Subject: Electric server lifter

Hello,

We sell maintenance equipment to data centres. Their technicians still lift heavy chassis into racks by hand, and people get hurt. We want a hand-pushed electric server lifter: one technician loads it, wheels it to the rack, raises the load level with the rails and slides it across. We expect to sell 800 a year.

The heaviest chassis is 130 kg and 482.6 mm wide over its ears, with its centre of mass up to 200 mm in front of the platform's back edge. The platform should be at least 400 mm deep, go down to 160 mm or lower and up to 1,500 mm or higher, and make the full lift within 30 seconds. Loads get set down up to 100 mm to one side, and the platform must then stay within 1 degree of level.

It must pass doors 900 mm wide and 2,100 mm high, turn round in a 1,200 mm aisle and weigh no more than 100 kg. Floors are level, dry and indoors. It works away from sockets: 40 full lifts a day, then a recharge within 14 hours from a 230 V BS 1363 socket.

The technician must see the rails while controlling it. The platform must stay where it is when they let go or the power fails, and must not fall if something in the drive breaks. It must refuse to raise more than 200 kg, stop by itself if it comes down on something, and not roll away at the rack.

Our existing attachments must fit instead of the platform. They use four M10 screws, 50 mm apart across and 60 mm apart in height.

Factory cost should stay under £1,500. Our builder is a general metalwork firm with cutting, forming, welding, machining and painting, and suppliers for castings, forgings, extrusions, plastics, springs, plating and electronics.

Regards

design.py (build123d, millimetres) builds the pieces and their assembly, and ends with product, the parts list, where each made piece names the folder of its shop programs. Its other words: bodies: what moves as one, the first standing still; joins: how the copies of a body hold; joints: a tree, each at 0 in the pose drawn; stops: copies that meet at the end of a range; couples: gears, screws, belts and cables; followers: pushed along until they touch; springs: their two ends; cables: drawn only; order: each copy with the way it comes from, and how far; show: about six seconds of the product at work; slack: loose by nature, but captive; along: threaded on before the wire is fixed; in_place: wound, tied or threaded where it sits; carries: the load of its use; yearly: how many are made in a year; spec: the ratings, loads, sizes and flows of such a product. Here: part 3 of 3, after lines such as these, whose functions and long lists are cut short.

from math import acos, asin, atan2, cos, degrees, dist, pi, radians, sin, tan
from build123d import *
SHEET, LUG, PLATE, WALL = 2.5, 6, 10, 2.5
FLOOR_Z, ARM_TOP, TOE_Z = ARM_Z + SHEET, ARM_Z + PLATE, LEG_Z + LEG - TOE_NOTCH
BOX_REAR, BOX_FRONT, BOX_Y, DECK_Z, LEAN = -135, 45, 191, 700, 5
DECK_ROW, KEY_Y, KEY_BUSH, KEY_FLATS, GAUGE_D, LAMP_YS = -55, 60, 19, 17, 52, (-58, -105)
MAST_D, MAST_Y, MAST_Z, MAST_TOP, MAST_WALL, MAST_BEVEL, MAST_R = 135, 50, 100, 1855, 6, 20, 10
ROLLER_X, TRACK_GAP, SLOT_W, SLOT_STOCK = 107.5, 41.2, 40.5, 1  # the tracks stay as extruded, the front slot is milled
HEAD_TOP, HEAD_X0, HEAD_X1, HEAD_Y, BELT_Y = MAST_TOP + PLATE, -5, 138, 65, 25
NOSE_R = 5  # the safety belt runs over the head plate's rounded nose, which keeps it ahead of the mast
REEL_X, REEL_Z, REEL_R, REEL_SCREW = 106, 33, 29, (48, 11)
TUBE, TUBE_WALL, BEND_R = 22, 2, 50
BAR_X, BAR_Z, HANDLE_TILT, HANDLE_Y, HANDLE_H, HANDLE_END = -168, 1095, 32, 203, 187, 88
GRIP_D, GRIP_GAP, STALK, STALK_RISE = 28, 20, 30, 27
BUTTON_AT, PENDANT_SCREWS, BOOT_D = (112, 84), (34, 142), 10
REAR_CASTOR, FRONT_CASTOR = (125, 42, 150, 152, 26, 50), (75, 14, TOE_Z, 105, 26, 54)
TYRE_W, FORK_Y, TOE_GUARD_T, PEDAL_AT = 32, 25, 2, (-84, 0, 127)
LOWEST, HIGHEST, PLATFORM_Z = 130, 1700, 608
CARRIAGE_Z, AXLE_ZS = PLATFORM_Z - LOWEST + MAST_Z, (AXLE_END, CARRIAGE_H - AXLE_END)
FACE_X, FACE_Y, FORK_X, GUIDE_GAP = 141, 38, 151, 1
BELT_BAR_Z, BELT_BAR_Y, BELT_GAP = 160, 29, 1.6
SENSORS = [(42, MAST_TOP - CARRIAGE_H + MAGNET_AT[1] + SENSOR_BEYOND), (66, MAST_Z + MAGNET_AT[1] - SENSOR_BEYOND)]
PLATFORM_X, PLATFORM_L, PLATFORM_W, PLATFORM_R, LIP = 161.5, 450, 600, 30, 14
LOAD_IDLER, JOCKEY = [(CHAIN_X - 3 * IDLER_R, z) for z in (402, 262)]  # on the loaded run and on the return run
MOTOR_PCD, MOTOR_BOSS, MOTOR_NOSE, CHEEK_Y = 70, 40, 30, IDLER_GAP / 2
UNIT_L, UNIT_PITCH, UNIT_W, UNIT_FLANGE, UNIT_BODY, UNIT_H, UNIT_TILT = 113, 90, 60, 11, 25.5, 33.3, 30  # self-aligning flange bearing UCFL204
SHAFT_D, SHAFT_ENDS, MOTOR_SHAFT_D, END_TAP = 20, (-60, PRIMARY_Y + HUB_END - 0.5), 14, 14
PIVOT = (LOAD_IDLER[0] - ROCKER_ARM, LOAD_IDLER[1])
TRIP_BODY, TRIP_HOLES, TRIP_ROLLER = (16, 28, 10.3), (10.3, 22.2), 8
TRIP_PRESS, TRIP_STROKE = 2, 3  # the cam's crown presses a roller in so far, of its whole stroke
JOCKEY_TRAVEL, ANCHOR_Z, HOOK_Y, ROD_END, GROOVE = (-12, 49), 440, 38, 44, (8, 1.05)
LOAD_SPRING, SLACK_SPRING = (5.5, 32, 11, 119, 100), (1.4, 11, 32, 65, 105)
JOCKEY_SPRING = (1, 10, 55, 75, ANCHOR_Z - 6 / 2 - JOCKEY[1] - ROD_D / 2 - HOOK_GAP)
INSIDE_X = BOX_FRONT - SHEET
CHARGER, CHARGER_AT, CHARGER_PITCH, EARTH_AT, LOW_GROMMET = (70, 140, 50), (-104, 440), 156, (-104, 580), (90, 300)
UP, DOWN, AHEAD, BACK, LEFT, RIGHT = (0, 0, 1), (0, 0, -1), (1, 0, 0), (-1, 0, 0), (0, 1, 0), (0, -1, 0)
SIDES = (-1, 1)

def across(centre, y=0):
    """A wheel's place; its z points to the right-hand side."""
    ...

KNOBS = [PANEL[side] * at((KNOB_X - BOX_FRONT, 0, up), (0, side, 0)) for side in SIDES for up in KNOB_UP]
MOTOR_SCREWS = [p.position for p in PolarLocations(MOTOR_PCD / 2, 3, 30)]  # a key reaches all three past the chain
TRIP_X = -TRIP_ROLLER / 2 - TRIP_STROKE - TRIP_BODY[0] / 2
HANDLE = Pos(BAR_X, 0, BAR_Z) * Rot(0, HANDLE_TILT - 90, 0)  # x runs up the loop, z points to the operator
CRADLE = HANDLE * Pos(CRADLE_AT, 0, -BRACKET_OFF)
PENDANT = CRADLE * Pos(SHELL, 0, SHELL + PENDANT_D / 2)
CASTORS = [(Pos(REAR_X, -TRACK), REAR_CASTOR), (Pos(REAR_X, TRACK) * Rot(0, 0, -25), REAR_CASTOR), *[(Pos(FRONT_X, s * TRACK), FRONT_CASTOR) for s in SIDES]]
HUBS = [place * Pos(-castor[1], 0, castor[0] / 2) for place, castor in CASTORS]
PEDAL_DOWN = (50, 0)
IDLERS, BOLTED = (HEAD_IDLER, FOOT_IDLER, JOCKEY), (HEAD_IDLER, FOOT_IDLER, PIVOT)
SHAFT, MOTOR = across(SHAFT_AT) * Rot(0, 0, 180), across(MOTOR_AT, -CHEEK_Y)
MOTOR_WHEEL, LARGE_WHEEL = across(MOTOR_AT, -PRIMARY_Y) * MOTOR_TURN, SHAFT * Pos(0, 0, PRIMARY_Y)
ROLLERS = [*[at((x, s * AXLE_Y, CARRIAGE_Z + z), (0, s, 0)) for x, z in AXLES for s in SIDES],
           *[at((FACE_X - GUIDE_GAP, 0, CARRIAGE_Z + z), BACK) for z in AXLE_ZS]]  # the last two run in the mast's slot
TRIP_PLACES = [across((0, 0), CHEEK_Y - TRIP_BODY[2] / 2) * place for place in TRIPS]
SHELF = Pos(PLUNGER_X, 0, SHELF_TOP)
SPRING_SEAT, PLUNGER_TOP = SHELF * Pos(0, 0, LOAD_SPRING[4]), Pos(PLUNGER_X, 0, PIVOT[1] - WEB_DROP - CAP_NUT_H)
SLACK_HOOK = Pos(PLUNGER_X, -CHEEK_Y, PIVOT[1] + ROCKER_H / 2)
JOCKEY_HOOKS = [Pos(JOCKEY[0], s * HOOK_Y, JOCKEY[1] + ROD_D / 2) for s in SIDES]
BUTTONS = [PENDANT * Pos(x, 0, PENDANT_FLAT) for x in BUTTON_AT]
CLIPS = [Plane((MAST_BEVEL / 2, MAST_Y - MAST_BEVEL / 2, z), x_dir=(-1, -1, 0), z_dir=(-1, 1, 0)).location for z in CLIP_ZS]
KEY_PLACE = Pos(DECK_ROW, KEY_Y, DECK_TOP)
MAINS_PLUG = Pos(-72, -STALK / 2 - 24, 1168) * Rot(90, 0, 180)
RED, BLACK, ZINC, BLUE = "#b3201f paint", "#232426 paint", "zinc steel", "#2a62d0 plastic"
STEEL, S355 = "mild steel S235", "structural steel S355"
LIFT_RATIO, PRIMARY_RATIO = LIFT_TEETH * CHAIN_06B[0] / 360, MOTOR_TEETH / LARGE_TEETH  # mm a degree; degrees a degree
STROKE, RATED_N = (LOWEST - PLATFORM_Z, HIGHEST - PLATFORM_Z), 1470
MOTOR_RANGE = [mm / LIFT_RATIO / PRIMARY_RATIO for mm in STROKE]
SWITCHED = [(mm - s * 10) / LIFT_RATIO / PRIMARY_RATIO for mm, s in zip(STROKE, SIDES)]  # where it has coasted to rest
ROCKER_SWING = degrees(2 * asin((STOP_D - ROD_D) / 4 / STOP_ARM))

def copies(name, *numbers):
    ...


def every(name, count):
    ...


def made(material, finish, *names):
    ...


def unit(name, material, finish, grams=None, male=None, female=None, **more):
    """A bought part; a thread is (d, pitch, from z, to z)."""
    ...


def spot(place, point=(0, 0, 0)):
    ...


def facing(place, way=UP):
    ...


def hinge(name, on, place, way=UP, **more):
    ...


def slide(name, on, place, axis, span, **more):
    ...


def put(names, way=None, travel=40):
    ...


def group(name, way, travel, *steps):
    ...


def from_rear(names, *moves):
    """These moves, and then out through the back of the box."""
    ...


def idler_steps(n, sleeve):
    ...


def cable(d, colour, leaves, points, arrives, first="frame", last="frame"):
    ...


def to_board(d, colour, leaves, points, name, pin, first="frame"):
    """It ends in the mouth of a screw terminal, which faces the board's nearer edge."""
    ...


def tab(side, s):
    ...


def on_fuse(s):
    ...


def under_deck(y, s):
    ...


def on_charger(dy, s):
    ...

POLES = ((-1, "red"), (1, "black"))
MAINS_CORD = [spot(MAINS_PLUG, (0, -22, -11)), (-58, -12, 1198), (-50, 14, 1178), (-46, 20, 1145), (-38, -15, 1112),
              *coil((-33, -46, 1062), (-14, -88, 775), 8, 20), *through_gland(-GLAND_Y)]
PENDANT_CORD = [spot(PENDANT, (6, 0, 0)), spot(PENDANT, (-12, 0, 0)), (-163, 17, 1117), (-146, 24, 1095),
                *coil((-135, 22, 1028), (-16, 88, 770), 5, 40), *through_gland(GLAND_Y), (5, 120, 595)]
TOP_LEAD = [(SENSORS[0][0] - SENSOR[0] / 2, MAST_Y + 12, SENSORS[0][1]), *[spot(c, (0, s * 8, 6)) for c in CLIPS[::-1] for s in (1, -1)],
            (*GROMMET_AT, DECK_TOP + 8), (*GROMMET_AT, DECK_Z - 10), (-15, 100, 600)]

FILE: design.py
LOW_LEAD = [(SENSORS[1][0], MAST_Y + 17, SENSORS[1][1] + 20), (68, 80, 270), (BOX_FRONT + 6, *LOW_GROMMET), (INSIDE_X - 8, *LOW_GROMMET),
            (-8, 104, 370), (-12, 106, 490), (-4, 108, 562)]
TRIP_LEADS = [[(-186, 26, 335), (-172, 52, 350), (-130, 72, 430)], [(-178, 22, 462), (-160, 52, 480), (-120, 76, 500)]]

WIRING = [
    *[cable(4, "red", UP, [tab(s, -s), (10, s * 76, 282), (-14, s * 58, 268), (-24, s * 51, 220), (-60, s * 46, 205), (-88, 20 + s * 20, 208), on_fuse(s)], DOWN)
      for s in SIDES],  # the batteries are in series through their fuse
    cable(4, "red", UP, [tab(-1, -1), (10, -148, 300), (-25, -138, 400), (-55, -90, 610), (-45, 0, 640), (-58, 52, 650), under_deck(KEY_Y, -1)], UP),
    to_board(4, "red", DOWN, [under_deck(KEY_Y, 1), (-45, 85, 600), (-25, 116, 420), (0, 119, 358)], "battery", 1),
    to_board(4, "black", UP, [tab(1, 1), (16, 128, 315)], "battery", 2),
    *[to_board(4, colour, UP, [spot(MOTOR, (-30 + 12 * s, 179, -40)), (-112 + 12 * s, 42, 668), (-105 + 10 * s, 82, 600), (-50 + 6 * s, 92, 410), (0, 92 - 3 * s, 358)], "motor", 1 + (s > 0)) for s, colour in POLES],
    *[to_board(2, colour, DOWN, [under_deck(0, s), (-40 + 4 * s, 25, 625), (-20, 72 + 3 * s, 580)], "deck", 1 + (s > 0)) for s, colour in POLES],  # gauge
    *[to_board(2, colour, DOWN, [under_deck(LAMP_YS[1], s), (-38 + 4 * s, -60, 630), (-28 + 3 * s, 30, 600), (-12, 72 + 3 * s, 572)], "deck", 1 + (s > 0)) for s, colour in POLES],
    *[cable(2, colour, DOWN, [under_deck(LAMP_YS[0], s), (-20, -76 + 3 * s, 590), on_charger(22 + 3 * s, 1)], DOWN) for s, colour in POLES],
    cable(3, "red", DOWN, [on_charger(-15, -1), (20, -132, 310), tab(-1, -1)], DOWN),
    cable(3, "black", DOWN, [on_charger(15, -1), (-8, -66, 300), (-14, -51, 235), (-26, -30, 180), (-26, 30, 180), (-14, 51, 235), (-8, 70, 292), (14, 132, 290), tab(1, 1)], DOWN),
    cable(6, "black", UP, [*MAINS_CORD, (5, -98, 600), on_charger(0, 1)], DOWN, first="plug"),
    cable(2, "green", UP, [on_charger(-15, 1), (22, -112, 555), (INSIDE_X - 1, EARTH_AT[0], EARTH_AT[1] - 4.5)], UP),  # earth bond
    to_board(5, "black", facing(PENDANT, BACK), PENDANT_CORD, "pendant", 2, "pendant"),
    *[to_board(1.2, colour, facing(PENDANT, BACK), PENDANT_CORD, "pendant", pin, "pendant") for pin, colour in ((1, "red"), (3, "white"))],  # its switched cores
    *[cable(1.2, colour, facing(PENDANT, AHEAD), [PENDANT_CORD[0], spot(PENDANT, (PENDANT_SCREWS[0], 9 * s, -2)), spot(PENDANT, (x - 14, 7 * s, -8)), spot(button_at, (0, 3 * s, -20))],
            facing(PENDANT), "pendant", "pendant") for x, button_at in zip(BUTTON_AT, BUTTONS) for s, colour in POLES],
    *[to_board(d, colour, leaves, run, "limits", pin + k) for leaves, run, pin in ((BACK, TOP_LEAD, 1), (UP, LOW_LEAD, 3)) for k, (d, colour) in enumerate(((4, "black"), (1.2, "white")))],
    *[to_board(2, colour, facing(place, (0, way, 0)), [spot(place, (TRIP_X + 2 * s, way * TRIP_BODY[1] / 2, 0)), *run, (-30, 90, 570)], "trips", pin + (s > 0))
      for place, way, run, pin in zip(TRIP_PLACES, SIDES, TRIP_LEADS, (1, 3)) for s, colour in POLES],
    cable(4, "black", DOWN, [(REEL_X + REEL_R, 0, HEAD_TOP + REEL_Z), (HEAD_X1 + 2, 0, HEAD_TOP - NOSE_R), (FORK_X + 2, 0, CARRIAGE_Z + BELT_BAR_Z + 10)], DOWN, last="lift"),
]

REAR_UNIT, FRONT_UNIT = "swivel castor 125 x 32 with brake, M12 stem, 150 kg", "swivel castor 75 x 32, M10 stem, 100 kg"
GEARMOTOR, PUSH = "self-locking worm gearmotor 24 V 250 W, 75 rpm at 18 N m, 48 N m at stall", "push button 24 V 1 A, M10"
TRACK_ROLLER, KEY_SWITCH = "double-row ball bearing track roller LR5202, cylindrical, 15 x 40 x 15.9", "key switch 24 V 20 A, M19 x 1 with two flats"
FLANGE_UNIT, TRIP = "self-aligning flange ball bearing unit UCFL204", "micro switch with overtravel roller plunger, normally closed, 24 V 5 A, opens at 1 mm of 3"
PANEL_THREAD = (16, 1.5, 0, -14)
STANDARD = {
    "Wheel bolt": "ISO4017 M8x65", "Wheel nut": "ISO7040 M8", "Dome nut": "DIN1587 M12", "Mast screw": "ISO4762 M8x14", "Head screw": "ISO10642 M10x30",
    "Foot screw": "ISO4762 M10x30", "Reel screw": "ISO4762 M6x12", "Guard screw": "ISO4762 M6x20", "Guard nut": "ISO4032 M6", "Switch screw": "ISO7045 M4x16",
    "Head tie screw": "ISO10642 M8x30", "Foot tie screw": "ISO4762 M8x30", "Idler bolt": "ISO4762 M10x65", "Idler nut": "ISO7040 M10", "Set screw": "ISO4026 M6x6",
    "Rod clip": "DIN6799 8", "Anchor screw": "ISO4762 M6x25", "Anchor nut": "ISO4032 M6", "Plunger rod": "ROD M10x150", "Plunger cap": "DIN1587 M10", "Plunger nut": "ISO7040 M10",
    "Setting nut": "ISO7040 M10", "Trip screw": "ISO7045 M3x16", "End screw": "ISO4762 M6x12", "Flange screw": "ISO4762 M10x30", "Flange nut": "ISO4032 M10", "Flange washer": "ISO7089 M10",
    "Motor washer": "ISO7089 M6", "Motor screw": "ISO4762 M6x20", "Strap nut": "CLINCH M5", "Keeper screw": "ISO4026 M6x35", "Bar washer": "ISO7089 M6",
    "Bar screw": "ISO4762 M6x16", "Fork screw": "ISO4762 M10x20", "Platform stud": "STUD M6x12", "Platform nut": "ISO4032 M6",
    "Brace bolt": "ISO4017 M10x35", "Pad screw": "ISO4762 M6x16", "Cradle screw": "ISO10642 M3x10", "Cradle nut": "ISO10511 M3", "Pendant screw": "TAPPING 2.9x13",
    "Floor screw": "ISO4762 M5x12", "Floor nut": "ISO7040 M5", "Standoff": "STANDOFF M3x12", "Board screw": "ISO7045 M3x8", "Charger stud": "STUD M4x12", "Earth stud": "STUD M4x12",
    "Charger nut": "ISO4032 M4", "Earth nut": "ISO4032 M4", "Panel nut": "ISO4035 M16x1.5"}
CASTOR_NAMES = [("Rear", 1), ("Rear", 2), ("Front", 1), ("Front", 2)]
SIDE_NAMES = ((1, RIGHT, "Right"), (2, LEFT, "Left"))

product = {
    "name": "Electric single-mast server lifter",
    "yearly": 800,
    "pieces": {
        **made(STEEL, RED, "Leg", "Post", "Cross tube", "Toe", "Arm", "Castor spacer", "Floor", "Spine", "Motor cheek", "Plain cheek", "Spring shelf", "Left side", "Right side", "Deck",
               "Brace", "Brace plug", "Mast pad", "Stalk", "Cradle bracket"),
        **made(S355, RED, "Handle"),
        **made(STEEL, BLACK, "Head plate", "Head lug", "Foot plate", "Foot lug", "Chain guard", "Reel guard", "Fork beam", "Left tine", "Right tine", "Platform"),
        **made(S355, BLACK, "Fork plate", "Carriage side", "Carriage face", "Chain comb"),
        **made(STEEL, ZINC, "Rear toe guard", "Front toe guard", "Battery strap", "Belt bar", "Rocker"),
        **made("steel C45", "blackened steel", "Countershaft", "Lift sprocket", "Large sprocket", "Motor sprocket", "Axle", "Guide pin", "Idler", "Idler sleeve",
               "Rocker idler", "Rocker pin", "Cross rod"),
        **made("spring steel", "blackened steel", "Load spring", "Slack spring", "Jockey spring"),
        **made("aluminium 6061-T6", BLACK, "Mast"),
        **made("aluminium 5052-H32", "aluminium", "Badge"),
        **made("ABS", "#18181a plastic", "Cover"),
        **made("ABS", BLUE, "Cradle", "Pendant front", "Pendant back"),
        **made("FR4", "green plastic", "Control board"),
        **{name: {"bought": size, "finish": ZINC} for name, size in STANDARD.items()},
        "Knob screw": unit("phenolic knob screw M5 x 12", "steel", "black plastic", 6, male=(5, 0.8, 0, -12)),
        "Rivet nut": unit("rivet nut M5", "steel", ZINC, female=(5, 0.8, 0, -9)),
        "Rear castor stem": unit(REAR_UNIT, "steel", ZINC, 100, male=(12, 1.75, REAR_CASTOR[2], REAR_CASTOR[2] + 32)),
        "Rear castor fork": unit(REAR_UNIT, "steel", ZINC, 400),
        "Rear wheel": unit(REAR_UNIT, "PP", "#9aa0a6 plastic", 130),
        "Rear tyre": unit(REAR_UNIT, "TPU", "#38363c plastic", 200),
        "Brake pedal": unit(REAR_UNIT, "steel", ZINC, 50),
        "Front castor stem": unit(FRONT_UNIT, "steel", ZINC, 60, male=(10, 1.5, TOE_Z, TOE_Z + PLATE)),
        "Front castor fork": unit(FRONT_UNIT, "steel", ZINC, 200),
        "Front wheel": unit(FRONT_UNIT, "PP", "#9aa0a6 plastic", 50),
        "Front tyre": unit(FRONT_UNIT, "TPU", "#38363c plastic", 80),
        "Track roller inner": unit(TRACK_ROLLER, "steel", "steel"),
        "Track roller outer": unit(TRACK_ROLLER, "steel", "steel"),
        "Belt reel": unit("locking safety belt reel, 45 mm webbing, 15 kN", "steel", "black plastic", 650),
        "Limit switch": unit("magnetic limit switch, normally closed, 35 mm range, 24 V 1 A, slotted", "ABS", "light grey plastic", 50),
        "Switch magnet": unit("actuating magnet 16 x 24 on an M6 stud", "steel", ZINC, 35, male=(6, 1, 0, -8)),
        "Cable clip": unit("self-adhesive cable clip", "PA6", "black plastic", 2),
        "Idler bush": unit("sintered bronze bush 16 x 20 x 30", "sintered bronze", "bronze"),
        "Rocker idler bush": unit("sintered bronze bush 16 x 20 x 25", "sintered bronze", "bronze"),
        "Pivot bush": unit("flanged bronze bush 16 x 20 x 5.5", "sintered bronze", "bronze"),
        "Spring washer": unit("large washer ISO 7093 10.5 x 30 x 2.5", "steel", ZINC),
        "End washer": unit("large washer 6.4 x 25 x 1.5", "steel", ZINC),
        "Trip switch": unit(TRIP, "PA6", "black plastic", 8),
        "Trip roller": unit(TRIP, "steel", "steel"),
        "Flange bearing": unit(FLANGE_UNIT, "cast iron", "dark grey paint", 360),
        "Bearing insert": unit(FLANGE_UNIT, "steel", "steel") | {"threads": [{"male": False, "d": 6, "pitch": 1, "from": [14.8, 0, UNIT_H - 4.5], "to": [SHAFT_D / 2, 0, UNIT_H - 4.5]}]},
        "Idler shim": unit("shim ring DIN 988 10 x 16 x 0.5", "steel", "steel"),
        "Shaft key": unit("parallel key DIN 6885 A 6 x 6 x 22", "steel", "steel"),
        "Gearmotor": unit(GEARMOTOR, "aluminium", "dark grey paint", 3600) | {"threads": [{"male": False, "d": 6, "pitch": 1, "from": [p.X, p.Y, 0], "to": [p.X, p.Y, -16]} for p in MOTOR_SCREWS]},
        "Gearmotor shaft": unit(GEARMOTOR, "steel", "steel", female=(6, 1, SHAFT_ENDS[1] - CHEEK_Y, SHAFT_ENDS[1] - CHEEK_Y - END_TAP)),
        "Primary chain": unit("roller chain 08B-1, 42 links, 18 kN", "steel", "blackened steel", 370),
        "Lift chain": unit("roller chain 06B-1, 400 links, closed by a rivet link, 9 kN", "steel", "blackened steel", 1600),
        "Grip": unit("foam grip sleeve 21 x 28, for 22 mm tube", "foam", "#2c2d30 rubber", 30),
        "Tube cap": unit("ribbed tube cap 22 x 2", "HDPE", "light grey plastic", flexible=True),
        "Cord boot": unit("strain relief boot for a 5 mm cord", "rubber", "black rubber"),
        "Up switch": unit(PUSH, "PA6", "black plastic", male=(10, 0.75, 0, -10)),
        "Down switch": unit(PUSH, "PA6", "black plastic", male=(10, 0.75, 0, -10)),
        "Button nut": unit("panel nut M10 x 0.75, 13 across", "brass", "nickel", female=(10, 0.75, 0, 2)),
        "Up button": unit(PUSH, "PA6", "#e0452c plastic"),
        "Down button": unit(PUSH, "PA6", "black plastic"),
        "Battery": unit("sealed lead-acid battery 12 V 12 Ah", "ABS", "dark grey plastic", 3600),
        "Battery pad": unit("self-adhesive foam pad 25 x 40 x 5", "foam", "black rubber"),
        "Battery fuse": unit("blade fuse 32 V 20 A in a screw-down holder", "PA6", "black plastic", 20),
        "Charger": unit("enclosed battery charger 230 V to 24 V 1.5 A 45 W, fused", "aluminium", "aluminium", 450),
        "Earth washer": unit("serrated washer DIN 6798 A 4.3", "steel", ZINC),  # it bites on a patch that is masked from the powder
        "Earth tag": unit("ring terminal M4", "copper", "tin"),
        "Gland": unit("cable gland M16", "PA6", "black plastic", male=PANEL_THREAD),
        "Key switch": unit(KEY_SWITCH, "zinc", "chrome", 70, male=(KEY_BUSH, 1, -SHEET, 4)),
        "Key nut": unit("bezel nut M19 x 1", "brass", "chrome", female=(KEY_BUSH, 1, 0, 4)),
        "Switch key": unit(KEY_SWITCH, "steel", "chrome"),
        "Charge lamp": unit("indicator lamp 24 V 0.5 W, red, M16", "PC", "#d01840 plastic", male=PANEL_THREAD),
        "Power lamp": unit("indicator lamp 24 V 0.5 W, green, M16", "PC", "#10a078 plastic", male=PANEL_THREAD),
        "Battery gauge": unit("battery gauge 24 V 0.5 W with low-voltage buzzer", "ABS", "black plastic", 70, male=(GAUGE_D, 1.5, 0, -14)),
        "Gauge nut": unit("ring nut M52 x 1.5", "PA6", "black plastic", female=(GAUGE_D, 1.5, 0, -8)),
        "Grommet": unit("grommet 10 x 5", "rubber", "black rubber"),
        "Mains plug": unit("mains plug BS 1363, 230 V, 3 A fuse, on its coiled cord", "PVC", "black plastic", 50),
    },
    "bodies": {
        "frame": ["Spine-1"],
        "lift": [*every("Carriage side", 2), "Carriage face-1", "Chain comb-1", *every("Keeper screw", 2), "Switch magnet-1", *every("Axle", 2),
                 *every("Track roller inner", 6), *every("Guide pin", 2), *every("Bar washer", 2), "Belt bar-1", *every("Bar screw", 2), "Fork plate-1", "Fork beam-1", "Left tine-1", "Right tine-1",
                 *every("Fork screw", 4), "Platform-1", *every("Platform stud", 4), *every("Platform nut", 4)],
        "motor": ["Gearmotor shaft-1", "Motor sprocket-1", "Set screw-3", "End washer-2", "End screw-2"],
        "countershaft": ["Countershaft-1", *every("Shaft key", 2), "Lift sprocket-1", "Large sprocket-1", *copies("Set screw", 1, 2, 4, 5), *every("Bearing insert", 2), "End washer-1", "End screw-1"],
        **{f"idler {n}": [f"Idler-{n}", f"Idler bush-{n}"] for n in (1, 2, 3)},
        "idler 4": ["Rocker idler-1", "Rocker idler bush-1"],
        "rocker": ["Rocker-1", "Rocker pin-1", *every("Pivot bush", 2)],
        "plunger": ["Plunger rod-1", "Plunger cap-1", "Spring washer-1", "Plunger nut-1", "Setting nut-1"],
        "overload": ["Trip roller-1"], "slack": ["Trip roller-2"],
        "jockey": ["Cross rod-1", "Idler sleeve-4", *every("Rod clip", 2)],
        **{f"roller {n}": [f"Track roller outer-{n}"] for n in range(1, 7)},
        **{f"swivel {k}": [f"{end} castor fork-{n}", *copies(f"{end} toe guard", 2 * n - 1, 2 * n), f"Wheel bolt-{k}", f"Wheel nut-{k}"] for k, (end, n) in enumerate(CASTOR_NAMES, 1)},
        **{f"wheel {k}": [f"{end} wheel-{n}", f"{end} tyre-{n}"] for k, (end, n) in enumerate(CASTOR_NAMES, 1)},
        **{f"brake {n}": [f"Brake pedal-{n}"] for n in (1, 2)},
        "pendant": ["Pendant front-1", "Pendant back-1", *every("Pendant screw", 2), "Cord boot-1", "Up switch-1", "Down switch-1", *every("Button nut", 2)],
        "up": ["Up button-1"], "down": ["Down button-1"], "key": ["Switch key-1"], "plug": ["Mains plug-1"],
    },
    "joins": [  # welds are MIG; screws in tapped holes and plain nuts go on with thread-locker
        *[[a, b, "weld"] for n, _, side in SIDE_NAMES for a, b in (
            (f"Leg-{n}", f"Post-{n}"), (f"Toe-{n}", f"Leg-{n}"), (f"Post-{n}", f"Cross tube-{n}"), (f"Cross tube-{n}", "Spine-1"), (f"Cross tube-{n}", "Floor-1"),
            (f"Arm-{n}", f"Post-{n}"), (f"Arm-{n}", "Floor-1"), (f"Castor spacer-{n}", f"Arm-{n}"), (f"{side} side-1", "Floor-1"), (f"{side} side-1", "Spine-1"),
            (f"{side} side-1", "Deck-1"), (f"Head lug-{n}", "Head plate-1"), (f"Foot lug-{n}", "Foot plate-1"), (f"Carriage side-{n}", "Carriage face-1"),
            (f"{side} tine-1", "Fork beam-1"), (f"Brace plug-{n}", "Brace-1"))],
        *[[a + "-1", b + "-1", "weld"] for a, b in (
            ("Motor cheek", "Spine"), ("Plain cheek", "Spine"), ("Spring shelf", "Motor cheek"), ("Spring shelf", "Plain cheek"), ("Floor", "Spine"), ("Deck", "Spine"), ("Chain comb", "Carriage face"), ("Fork beam", "Fork plate"),
            ("Brace", "Mast pad"), ("Stalk", "Handle"), ("Cradle bracket", "Stalk"))],
        ["Stalk-1", "Mast pad-2", "weld"],
        *[[f"Axle-{n}", f"Carriage side-{m}", "press"] for n in (1, 2) for m in (1, 2)],
        *[[f"Track roller inner-{n}", f"Axle-{(n + 1) // 2}", "press"] for n in (1, 2, 3, 4)],
        *[[name, f"Guide pin-{n}", "press"] for n in (1, 2) for name in ("Carriage face-1", f"Track roller inner-{n + 4}")],
        *[[name, "Rocker-1", "press"] for name in ("Rocker pin-1", *every("Pivot bush", 2))],
        ["Rocker idler bush-1", "Rocker idler-1", "press"],
        *[[f"Idler bush-{n}", f"Idler-{n}", "press"] for n in (1, 2, 3)],
        *[[name, "Platform-1", "press"] for name in every("Platform stud", 4)],  # these and the next three are self-clinching
        *[[f"Strap nut-{n}", f"Battery strap-{(n + 1) // 2}", "press"] for n in (1, 2, 3, 4)],
        *[[name, "Left side-1", "press"] for name in every("Standoff", 4)],
        *[[name, "Right side-1", "press"] for name in (*every("Charger stud", 2), "Earth stud-1")],
        *[[f"{name}-{n}", "Handle-1", "press"] for name in ("Grip", "Tube cap") for n in (1, 2)],
        *[[name, "Mast-1", "glue"] for name in every("Cable clip", 3)],
        *[[f"Battery pad-{n}", f"Battery strap-{(n + 3) // 4}", "glue"] for n in range(1, 9)],
        *[[name, "Cover-1", "crimp"] for name in every("Rivet nut", 6)],
        ["Badge-1", "Cover-1", "glue"],
    ],
    "joints": [
        hinge("motor", "frame", MOTOR, range=MOTOR_RANGE, holds_by=["Gearmotor-1", "Gearmotor shaft-1"]),
        hinge("countershaft", "frame", SHAFT),
        slide("lift", "frame", Pos(ROLLER_X, 0, CARRIAGE_Z), UP, STROKE),
        # the chain's pull holds rocker and jockey against their springs
        hinge("rocker", "frame", across(PIVOT), range=[-ROCKER_SWING, ROCKER_SWING], holds_by="load"),
        slide("jockey", "frame", across(JOCKEY), UP, JOCKEY_TRAVEL, holds_by="load"),
        slide("plunger", "frame", SHELF, UP, [-12, 0]),
        *[slide(name, "frame", place, facing(place, BACK), [0, TRIP_STROKE]) for name, place in zip(("overload", "slack"), TRIP_PLACES)],
        *[hinge(f"idler {n}", on, across(centre)) for n, (on, centre) in enumerate(zip(("frame", "frame", "jockey", "rocker"), (*IDLERS, LOAD_IDLER)), 1)],
        *[hinge(f"roller {n}", "lift", place) for n, place in enumerate(ROLLERS, 1)],
        *[hinge(f"swivel {k}", "frame", place) for k, (place, _) in enumerate(CASTORS, 1)],
        *[hinge(f"wheel {k}", f"swivel {k}", hub, LEFT) for k, hub in enumerate(HUBS, 1)],
        *[hinge(f"brake {n}", f"swivel {n}", place * Pos(PEDAL_AT), RIGHT, range=[-down, max(PEDAL_DOWN) - down], holds_by=[f"Brake pedal-{n}", f"Rear castor fork-{n}"])
          for n, ((place, _), down) in enumerate(zip(CASTORS, PEDAL_DOWN), 1)],
        slide("pendant", "frame", PENDANT, UP, [0, 60], loose=True),
        *[slide(name, "pendant", place, facing(place, DOWN), [0, 2]) for name, place in zip(("up", "down"), BUTTONS)],
        hinge("key", "frame", KEY_PLACE, range=[0, 90]),
        hinge("plug", "frame", MAINS_PLUG * Pos(0, -22, -11), slack=True),  # it hangs free by its cord over the stalk
    ],
    # the solid stops; in use the limit switches cut the motor first
    "stops": [{"joint": "lift", "at": STROKE[0], "between": ["Carriage side-1", "Foot plate-1"]}, {"joint": "lift", "at": STROKE[1], "between": ["Carriage side-1", "Head plate-1"]},
              *[{"joint": "rocker", "at": s * ROCKER_SWING, "between": ["Rocker-1", "Cross rod-2"]} for s in SIDES],
              *[{"joint": "jockey", "at": end, "between": ["Cross rod-1", "Motor cheek-1"]} for end in JOCKEY_TRAVEL],
              {"joint": "plunger", "at": 0, "between": ["Plunger nut-1", "Spring shelf-1"]}],
    "followers": [{"joint": "plunger", "between": ["Plunger cap-1", "Rocker-1"], "toward": 1},
                  *[{"joint": name, "between": [f"Trip roller-{n}", "Rocker-1"], "toward": -1} for n, name in enumerate(("overload", "slack"), 1)]],

    "springs": [{"copy": "Load spring-1", "from": ["frame", spot(SHELF)], "to": ["plunger", spot(SPRING_SEAT)]},
                {"copy": "Slack spring-1", "from": ["rocker", spot(SLACK_HOOK)], "to": ["frame", spot(SLACK_HOOK, (0, 0, SLACK_SPRING[4]))]},
                *[{"copy": f"Jockey spring-{n}", "from": ["jockey", spot(place)], "to": ["frame", spot(place, (0, 0, JOCKEY_SPRING[4]))]} for n, place in enumerate(JOCKEY_HOOKS, 1)]],
    "couples": [
        {"follows": "countershaft", "drive": "motor", "ratio": PRIMARY_RATIO, "between": ["Large sprocket-1", "Motor sprocket-1"], "belt": "Primary chain-1"},
        {"follows": "lift", "drive": "countershaft", "ratio": LIFT_RATIO, "between": ["Chain comb-1", "Lift sprocket-1"], "belt": "Lift chain-1"},
        *[{"follows": f"idler {n}", "drive": "countershaft", "between": [name, "Lift sprocket-1"], "belt": "Lift chain-1", "crossed": n > 2}
          for n, name in enumerate((*every("Idler", 3), "Rocker idler-1"), 1)],
    ],
    "cables": WIRING,
    "order": [
        put(["Spine-1"]), put(["Motor cheek-1"], BACK), put(["Plain cheek-1"], BACK), put(["Spring shelf-1"], BACK),
        *[step for n, way, side in SIDE_NAMES for step in (
            put([f"Cross tube-{n}"], way), *group(side + " leg", way, 60, put([f"Leg-{n}"]), put([f"Post-{n}"], UP), put([f"Toe-{n}"], UP)))],
        put(["Floor-1"], BACK, 80),
        *[step for n, way, side in SIDE_NAMES for step in (put([f"Arm-{n}"], UP), put([f"Castor spacer-{n}"], DOWN), put([f"{side} side-1"], UP, 600))],
        put(["Deck-1"], UP),
        put([*every("Standoff", 4), *every("Charger stud", 2), "Earth stud-1"], AHEAD), put(["Grommet-1"], UP), put(["Grommet-2"], AHEAD),
        put(["Charger-1"], BACK, 230), put(["Earth washer-1"], BACK, 20), put(["Earth tag-1"], BACK, 20), put([*every("Charger nut", 2), "Earth nut-1"], BACK, 20),
        from_rear(["Key switch-1", "Switch key-1"], (0, 0, -40)), put(["Key nut-1"], UP),
        put(["Mast-1"], AHEAD, 80), put(every("Mast screw", 8), BACK),
        *group("foot", DOWN, 70, put(["Foot plate-1"]), put(["Foot lug-1"], UP), put(["Foot lug-2"], UP),
               *group("idler 2", UP, 90, *idler_steps(2, 2), put(["Idler shim-2"], RIGHT)), put(["Idler bolt-2"], RIGHT, 70), put(["Idler nut-2"], LEFT, 20)),
        put(["Chain guard-1"], DOWN), put([*every("Foot screw", 2), *every("Foot tie screw", 2)], DOWN),
        {"group": "idler 3", "steps": idler_steps(3, 4)}, from_rear(["@idler 3"], (-30, 0, 0), (0, 0, 40)),
        put(["Cross rod-1"], RIGHT, 90), put(every("Rod clip", 2), BACK, 20),
        *group("carriage", UP, MAST_TOP - CARRIAGE_Z + 20, put(["Carriage face-1"]), put(["Chain comb-1"], BACK), put(["Carriage side-1"], RIGHT), put(["Carriage side-2"], LEFT),
               put(every("Axle", 2), RIGHT, 90),
               *[put([f"Track roller inner-{n}", f"Track roller outer-{n}"], way) for n, way in enumerate((RIGHT, LEFT, RIGHT, LEFT, DOWN, UP), 1)],
               put(every("Guide pin", 2), AHEAD), put(["Switch magnet-1"], LEFT)),
        *group("head", UP, 120, put(["Head plate-1"]), put(["Head lug-1"], DOWN), put(["Head lug-2"], DOWN),
               *group("idler 1", DOWN, 90, *idler_steps(1, 1), put(["Idler shim-1"], RIGHT)), put(["Idler bolt-1"], RIGHT, 70), put(["Idler nut-1"], LEFT, 20)),
        put([*every("Head screw", 2), *every("Head tie screw", 2)], UP),
        put(["Lift sprocket-1"], BACK, 150), {"group": "shaft", "steps": [put(["Countershaft-1"]), put(["Shaft key-1"], BACK)]},
        from_rear(["@shaft"], (0, SHAFT_ENDS[0] - CHEEK_Y - LUG - 0.5, 0)), put(["Set screw-1"], BACK),
        *[step for n, way, side in SIDE_NAMES for step in (
            put([f"Flange bearing-{n}", f"Bearing insert-{n}"], way, 70), *[from_rear(copies(name, 2 * n - 1, 2 * n), Vector(way) * 55) for name in ("Flange washer", "Flange screw")],
            put(copies("Flange nut", 2 * n - 1, 2 * n), [-v for v in way], 14), put([f"Set screw-{n + 3}"], BACK))],
        put(["Load spring-1"], BACK, 60),
        *group("plunger", UP, 150, put(["Plunger rod-1"]), put(["Spring washer-1"], UP), put(["Setting nut-1"], UP), put(["Plunger cap-1"], UP)),
        put(["Plunger nut-1"], DOWN, 25),  # it stops the plunger with the rocker level; the setting nut is set with weights, 12 kg a turn
        {"group": "rocker", "steps": [put(["Rocker-1"]), put(["Pivot bush-1"], RIGHT), put(["Pivot bush-2"], LEFT),
                                      *group("idler 4", AHEAD, 60, put(["Rocker idler-1"]), put(["Rocker idler bush-1"], RIGHT)),
                                      put(["Rocker pin-1"], RIGHT, 50), put(["Idler sleeve-3"], RIGHT, 50), put(["Idler shim-3"], RIGHT)]},
        from_rear(["@rocker"], (0, 0, 8), (-25, 0, 0), (0, 0, 32)),
        put(["Idler bolt-3", "Cross rod-2"], RIGHT, 90), put(["Idler nut-3"], LEFT, 20), put(copies("Rod clip", 3, 4), BACK, 20),
        *[put([f"Trip switch-{n}", f"Trip roller-{n}"], BACK) for n in (1, 2)], put(every("Trip screw", 4), RIGHT, 20),
        *[step for n, way, side in SIDE_NAMES for step in group(side + " anchor", way, 20, put([f"Anchor screw-{n}"]), put([f"Anchor nut-{n}"], [-v for v in way]))],
        put(["Shaft key-2"], BACK, 80), put(["Large sprocket-1"], RIGHT, 35), put(["Set screw-2"], BACK),
        put(["Gearmotor-1", "Gearmotor shaft-1"], LEFT, 80), from_rear(every("Motor washer", 3), (0, -95, 0)),
        put(["Motor sprocket-1"], RIGHT, 35), put(["Set screw-3"], facing(MOTOR_WHEEL, AHEAD)), put(every("End washer", 2), RIGHT, 10), put(every("End screw", 2), RIGHT, 20),
        {"put": ["Primary chain-1"], "in_place": "threaded"}, from_rear(every("Motor screw", 3), (0, -95, 0)),  # tightened with the chain taut
        {"put": ["Lift chain-1"], "in_place": "threaded"}, put(every("Keeper screw", 2), LEFT, 70),
        put(["Slack spring-1"], BACK), put(["Jockey spring-1"], RIGHT, 12), put(["Jockey spring-2"], LEFT, 12),
        put(["Belt reel-1"], UP), put(every("Reel screw", 2), UP), put(["Reel guard-1"], UP, 80), put(every("Guard screw", 2), UP), put(every("Guard nut", 2), DOWN),
        put(every("Limit switch", 2), LEFT), put(every("Switch screw", 4), LEFT), put(every("Cable clip", 3), facing(CLIPS[0])),
        *group("fork", AHEAD, 60, put(["Fork beam-1"]), put(["Left tine-1"], AHEAD), put(["Right tine-1"], AHEAD), put(["Fork plate-1"], BACK)),
        put(every("Fork screw", 4), AHEAD), put(every("Bar washer", 2), AHEAD), put(["Belt bar-1"], AHEAD), put(every("Bar screw", 2), AHEAD),
        *group("platform", UP, 20, put(["Platform-1"]), put(every("Platform stud", 4), UP)), put(every("Platform nut", 4), DOWN, 60),
        *group("brace", BACK, 250, put(["Brace-1"]), put(every("Brace plug", 2), DOWN), put(["Mast pad-1"], AHEAD)),
        put(every("Brace bolt", 2), DOWN, 30), put(every("Pad screw", 4), BACK),
        *[step for k, ((end, n), hub) in enumerate(zip(CASTOR_NAMES, HUBS), 1) for step in (
            put([f"{end} {part}-{n}" for part in ("castor stem", "castor fork", "wheel", "tyre")] + [f"Brake pedal-{n}"] * (end == "Rear"), DOWN, 60),
            put([f"{end} toe guard-{2 * n - 1}"], facing(hub, LEFT)), put([f"{end} toe guard-{2 * n}"], facing(hub, RIGHT)),
            put([f"Wheel bolt-{k}"], facing(hub, RIGHT), 80), put([f"Wheel nut-{k}"], facing(hub, LEFT)))],
        put(every("Dome nut", 2), UP),
        *group("handle", BACK, 150, put(["Stalk-1"]), put(["Mast pad-2"], AHEAD), put(["Cradle bracket-1"], UP), put(["Handle-1"], (-cos(radians(STALK_RISE)), 0, -sin(radians(STALK_RISE)))),
               *[{"put": [f"Grip-{n}"], "along": "Handle-1"} for n in (1, 2)], put(["Tube cap-1"], LEFT, 20), put(["Tube cap-2"], RIGHT, 20)),
        put(copies("Pad screw", 5, 6, 7, 8), BACK, 20), put(["Cradle-1"], facing(CRADLE)), put(every("Cradle screw", 2), facing(CRADLE)),
        put(every("Cradle nut", 2), facing(CRADLE, DOWN), 6),
        put(["Control board-1"], BACK), put(every("Board screw", 4), BACK),
        put([*every("Gland", 2), "Charge lamp-1", "Power lamp-1", "Battery gauge-1"], UP),
        put([*every("Panel nut", 4), "Gauge nut-1"], DOWN, 30),
        put(every("Battery", 2), BACK, 200),
        *[step for n in (1, 2) for step in ({"group": f"strap {n}", "steps": [put([f"Battery strap-{n}"]), put(copies("Battery pad", *range(4 * n - 3, 4 * n + 1)), DOWN, 110),
                                                                              put(copies("Strap nut", 2 * n - 1, 2 * n), UP, 15)]},
                                            from_rear([f"@strap {n}"], (0, 0, 9)))],
        put(every("Floor screw", 4), DOWN, 15), put(["Battery fuse-1"], UP, 20), put(copies("Floor screw", 5, 6), UP, 15), put(every("Floor nut", 2), DOWN, 15),
        *group("pendant", UP, 100, put(["Pendant front-1"]), put(["Up switch-1", "Up button-1"], facing(PENDANT)), put(["Down switch-1", "Down button-1"], facing(PENDANT)),
               *[put([name], facing(PENDANT, DOWN)) for name in ("Button nut-1", "Button nut-2", "Cord boot-1", "Pendant back-1")], put(every("Pendant screw", 2), facing(PENDANT))),
        put(["Mains plug-1"], RIGHT),
        *group("cover", BACK, 120, put(["Cover-1"]), put(["Badge-1"], BACK), *[put([f"Rivet nut-{n}"], facing(place)) for n, place in enumerate(KNOBS, 1)]),
        *[put([f"Knob screw-{n}"], facing(place), 20) for n, place in enumerate(KNOBS, 1)],
    ],
    "show": [{"move": {"key": 90}, "seconds": 0.4}, {"move": {"up": 2}, "seconds": 0.2}, {"move": {"motor": SWITCHED[1]}, "seconds": 2.2},
             {"move": {"up": 0, "down": 2}, "seconds": 0.4}, {"move": {"motor": SWITCHED[0]}, "seconds": 2.8}, {"move": {"down": 0}, "seconds": 0.2}],
    "carries": [{"on": ["Platform-1"], "newtons": RATED_N}],
    "spec": {"size": [860, 600, 1935], "grams": 78000, "volts": 24, "watts": 250, "rated_kg": 150, "mates": [["Carriage face-1", "M10"]],  # width with the castors straight
             "work": [{"drive": "motor", "by": "motor", "out": "lift", "travel": HIGHEST - LOWEST, "newtons": RATED_N, "rated": 18000}],  # its running torque
             "loads": [{"on": "Handle-1", "newtons": 400, "way": way, "at": spot(HANDLE, (HANDLE_H - BEND_R, HANDLE_Y, 0))} for way in (AHEAD, DOWN)]  # a hand's full force
                      + [{"on": "Platform-1", "newtons": 400, "way": DOWN, "at": [PLATFORM_X + PLATFORM_L - PLATFORM_R, PLATFORM_R - PLATFORM_W / 2, PLATFORM_Z]}]},
}
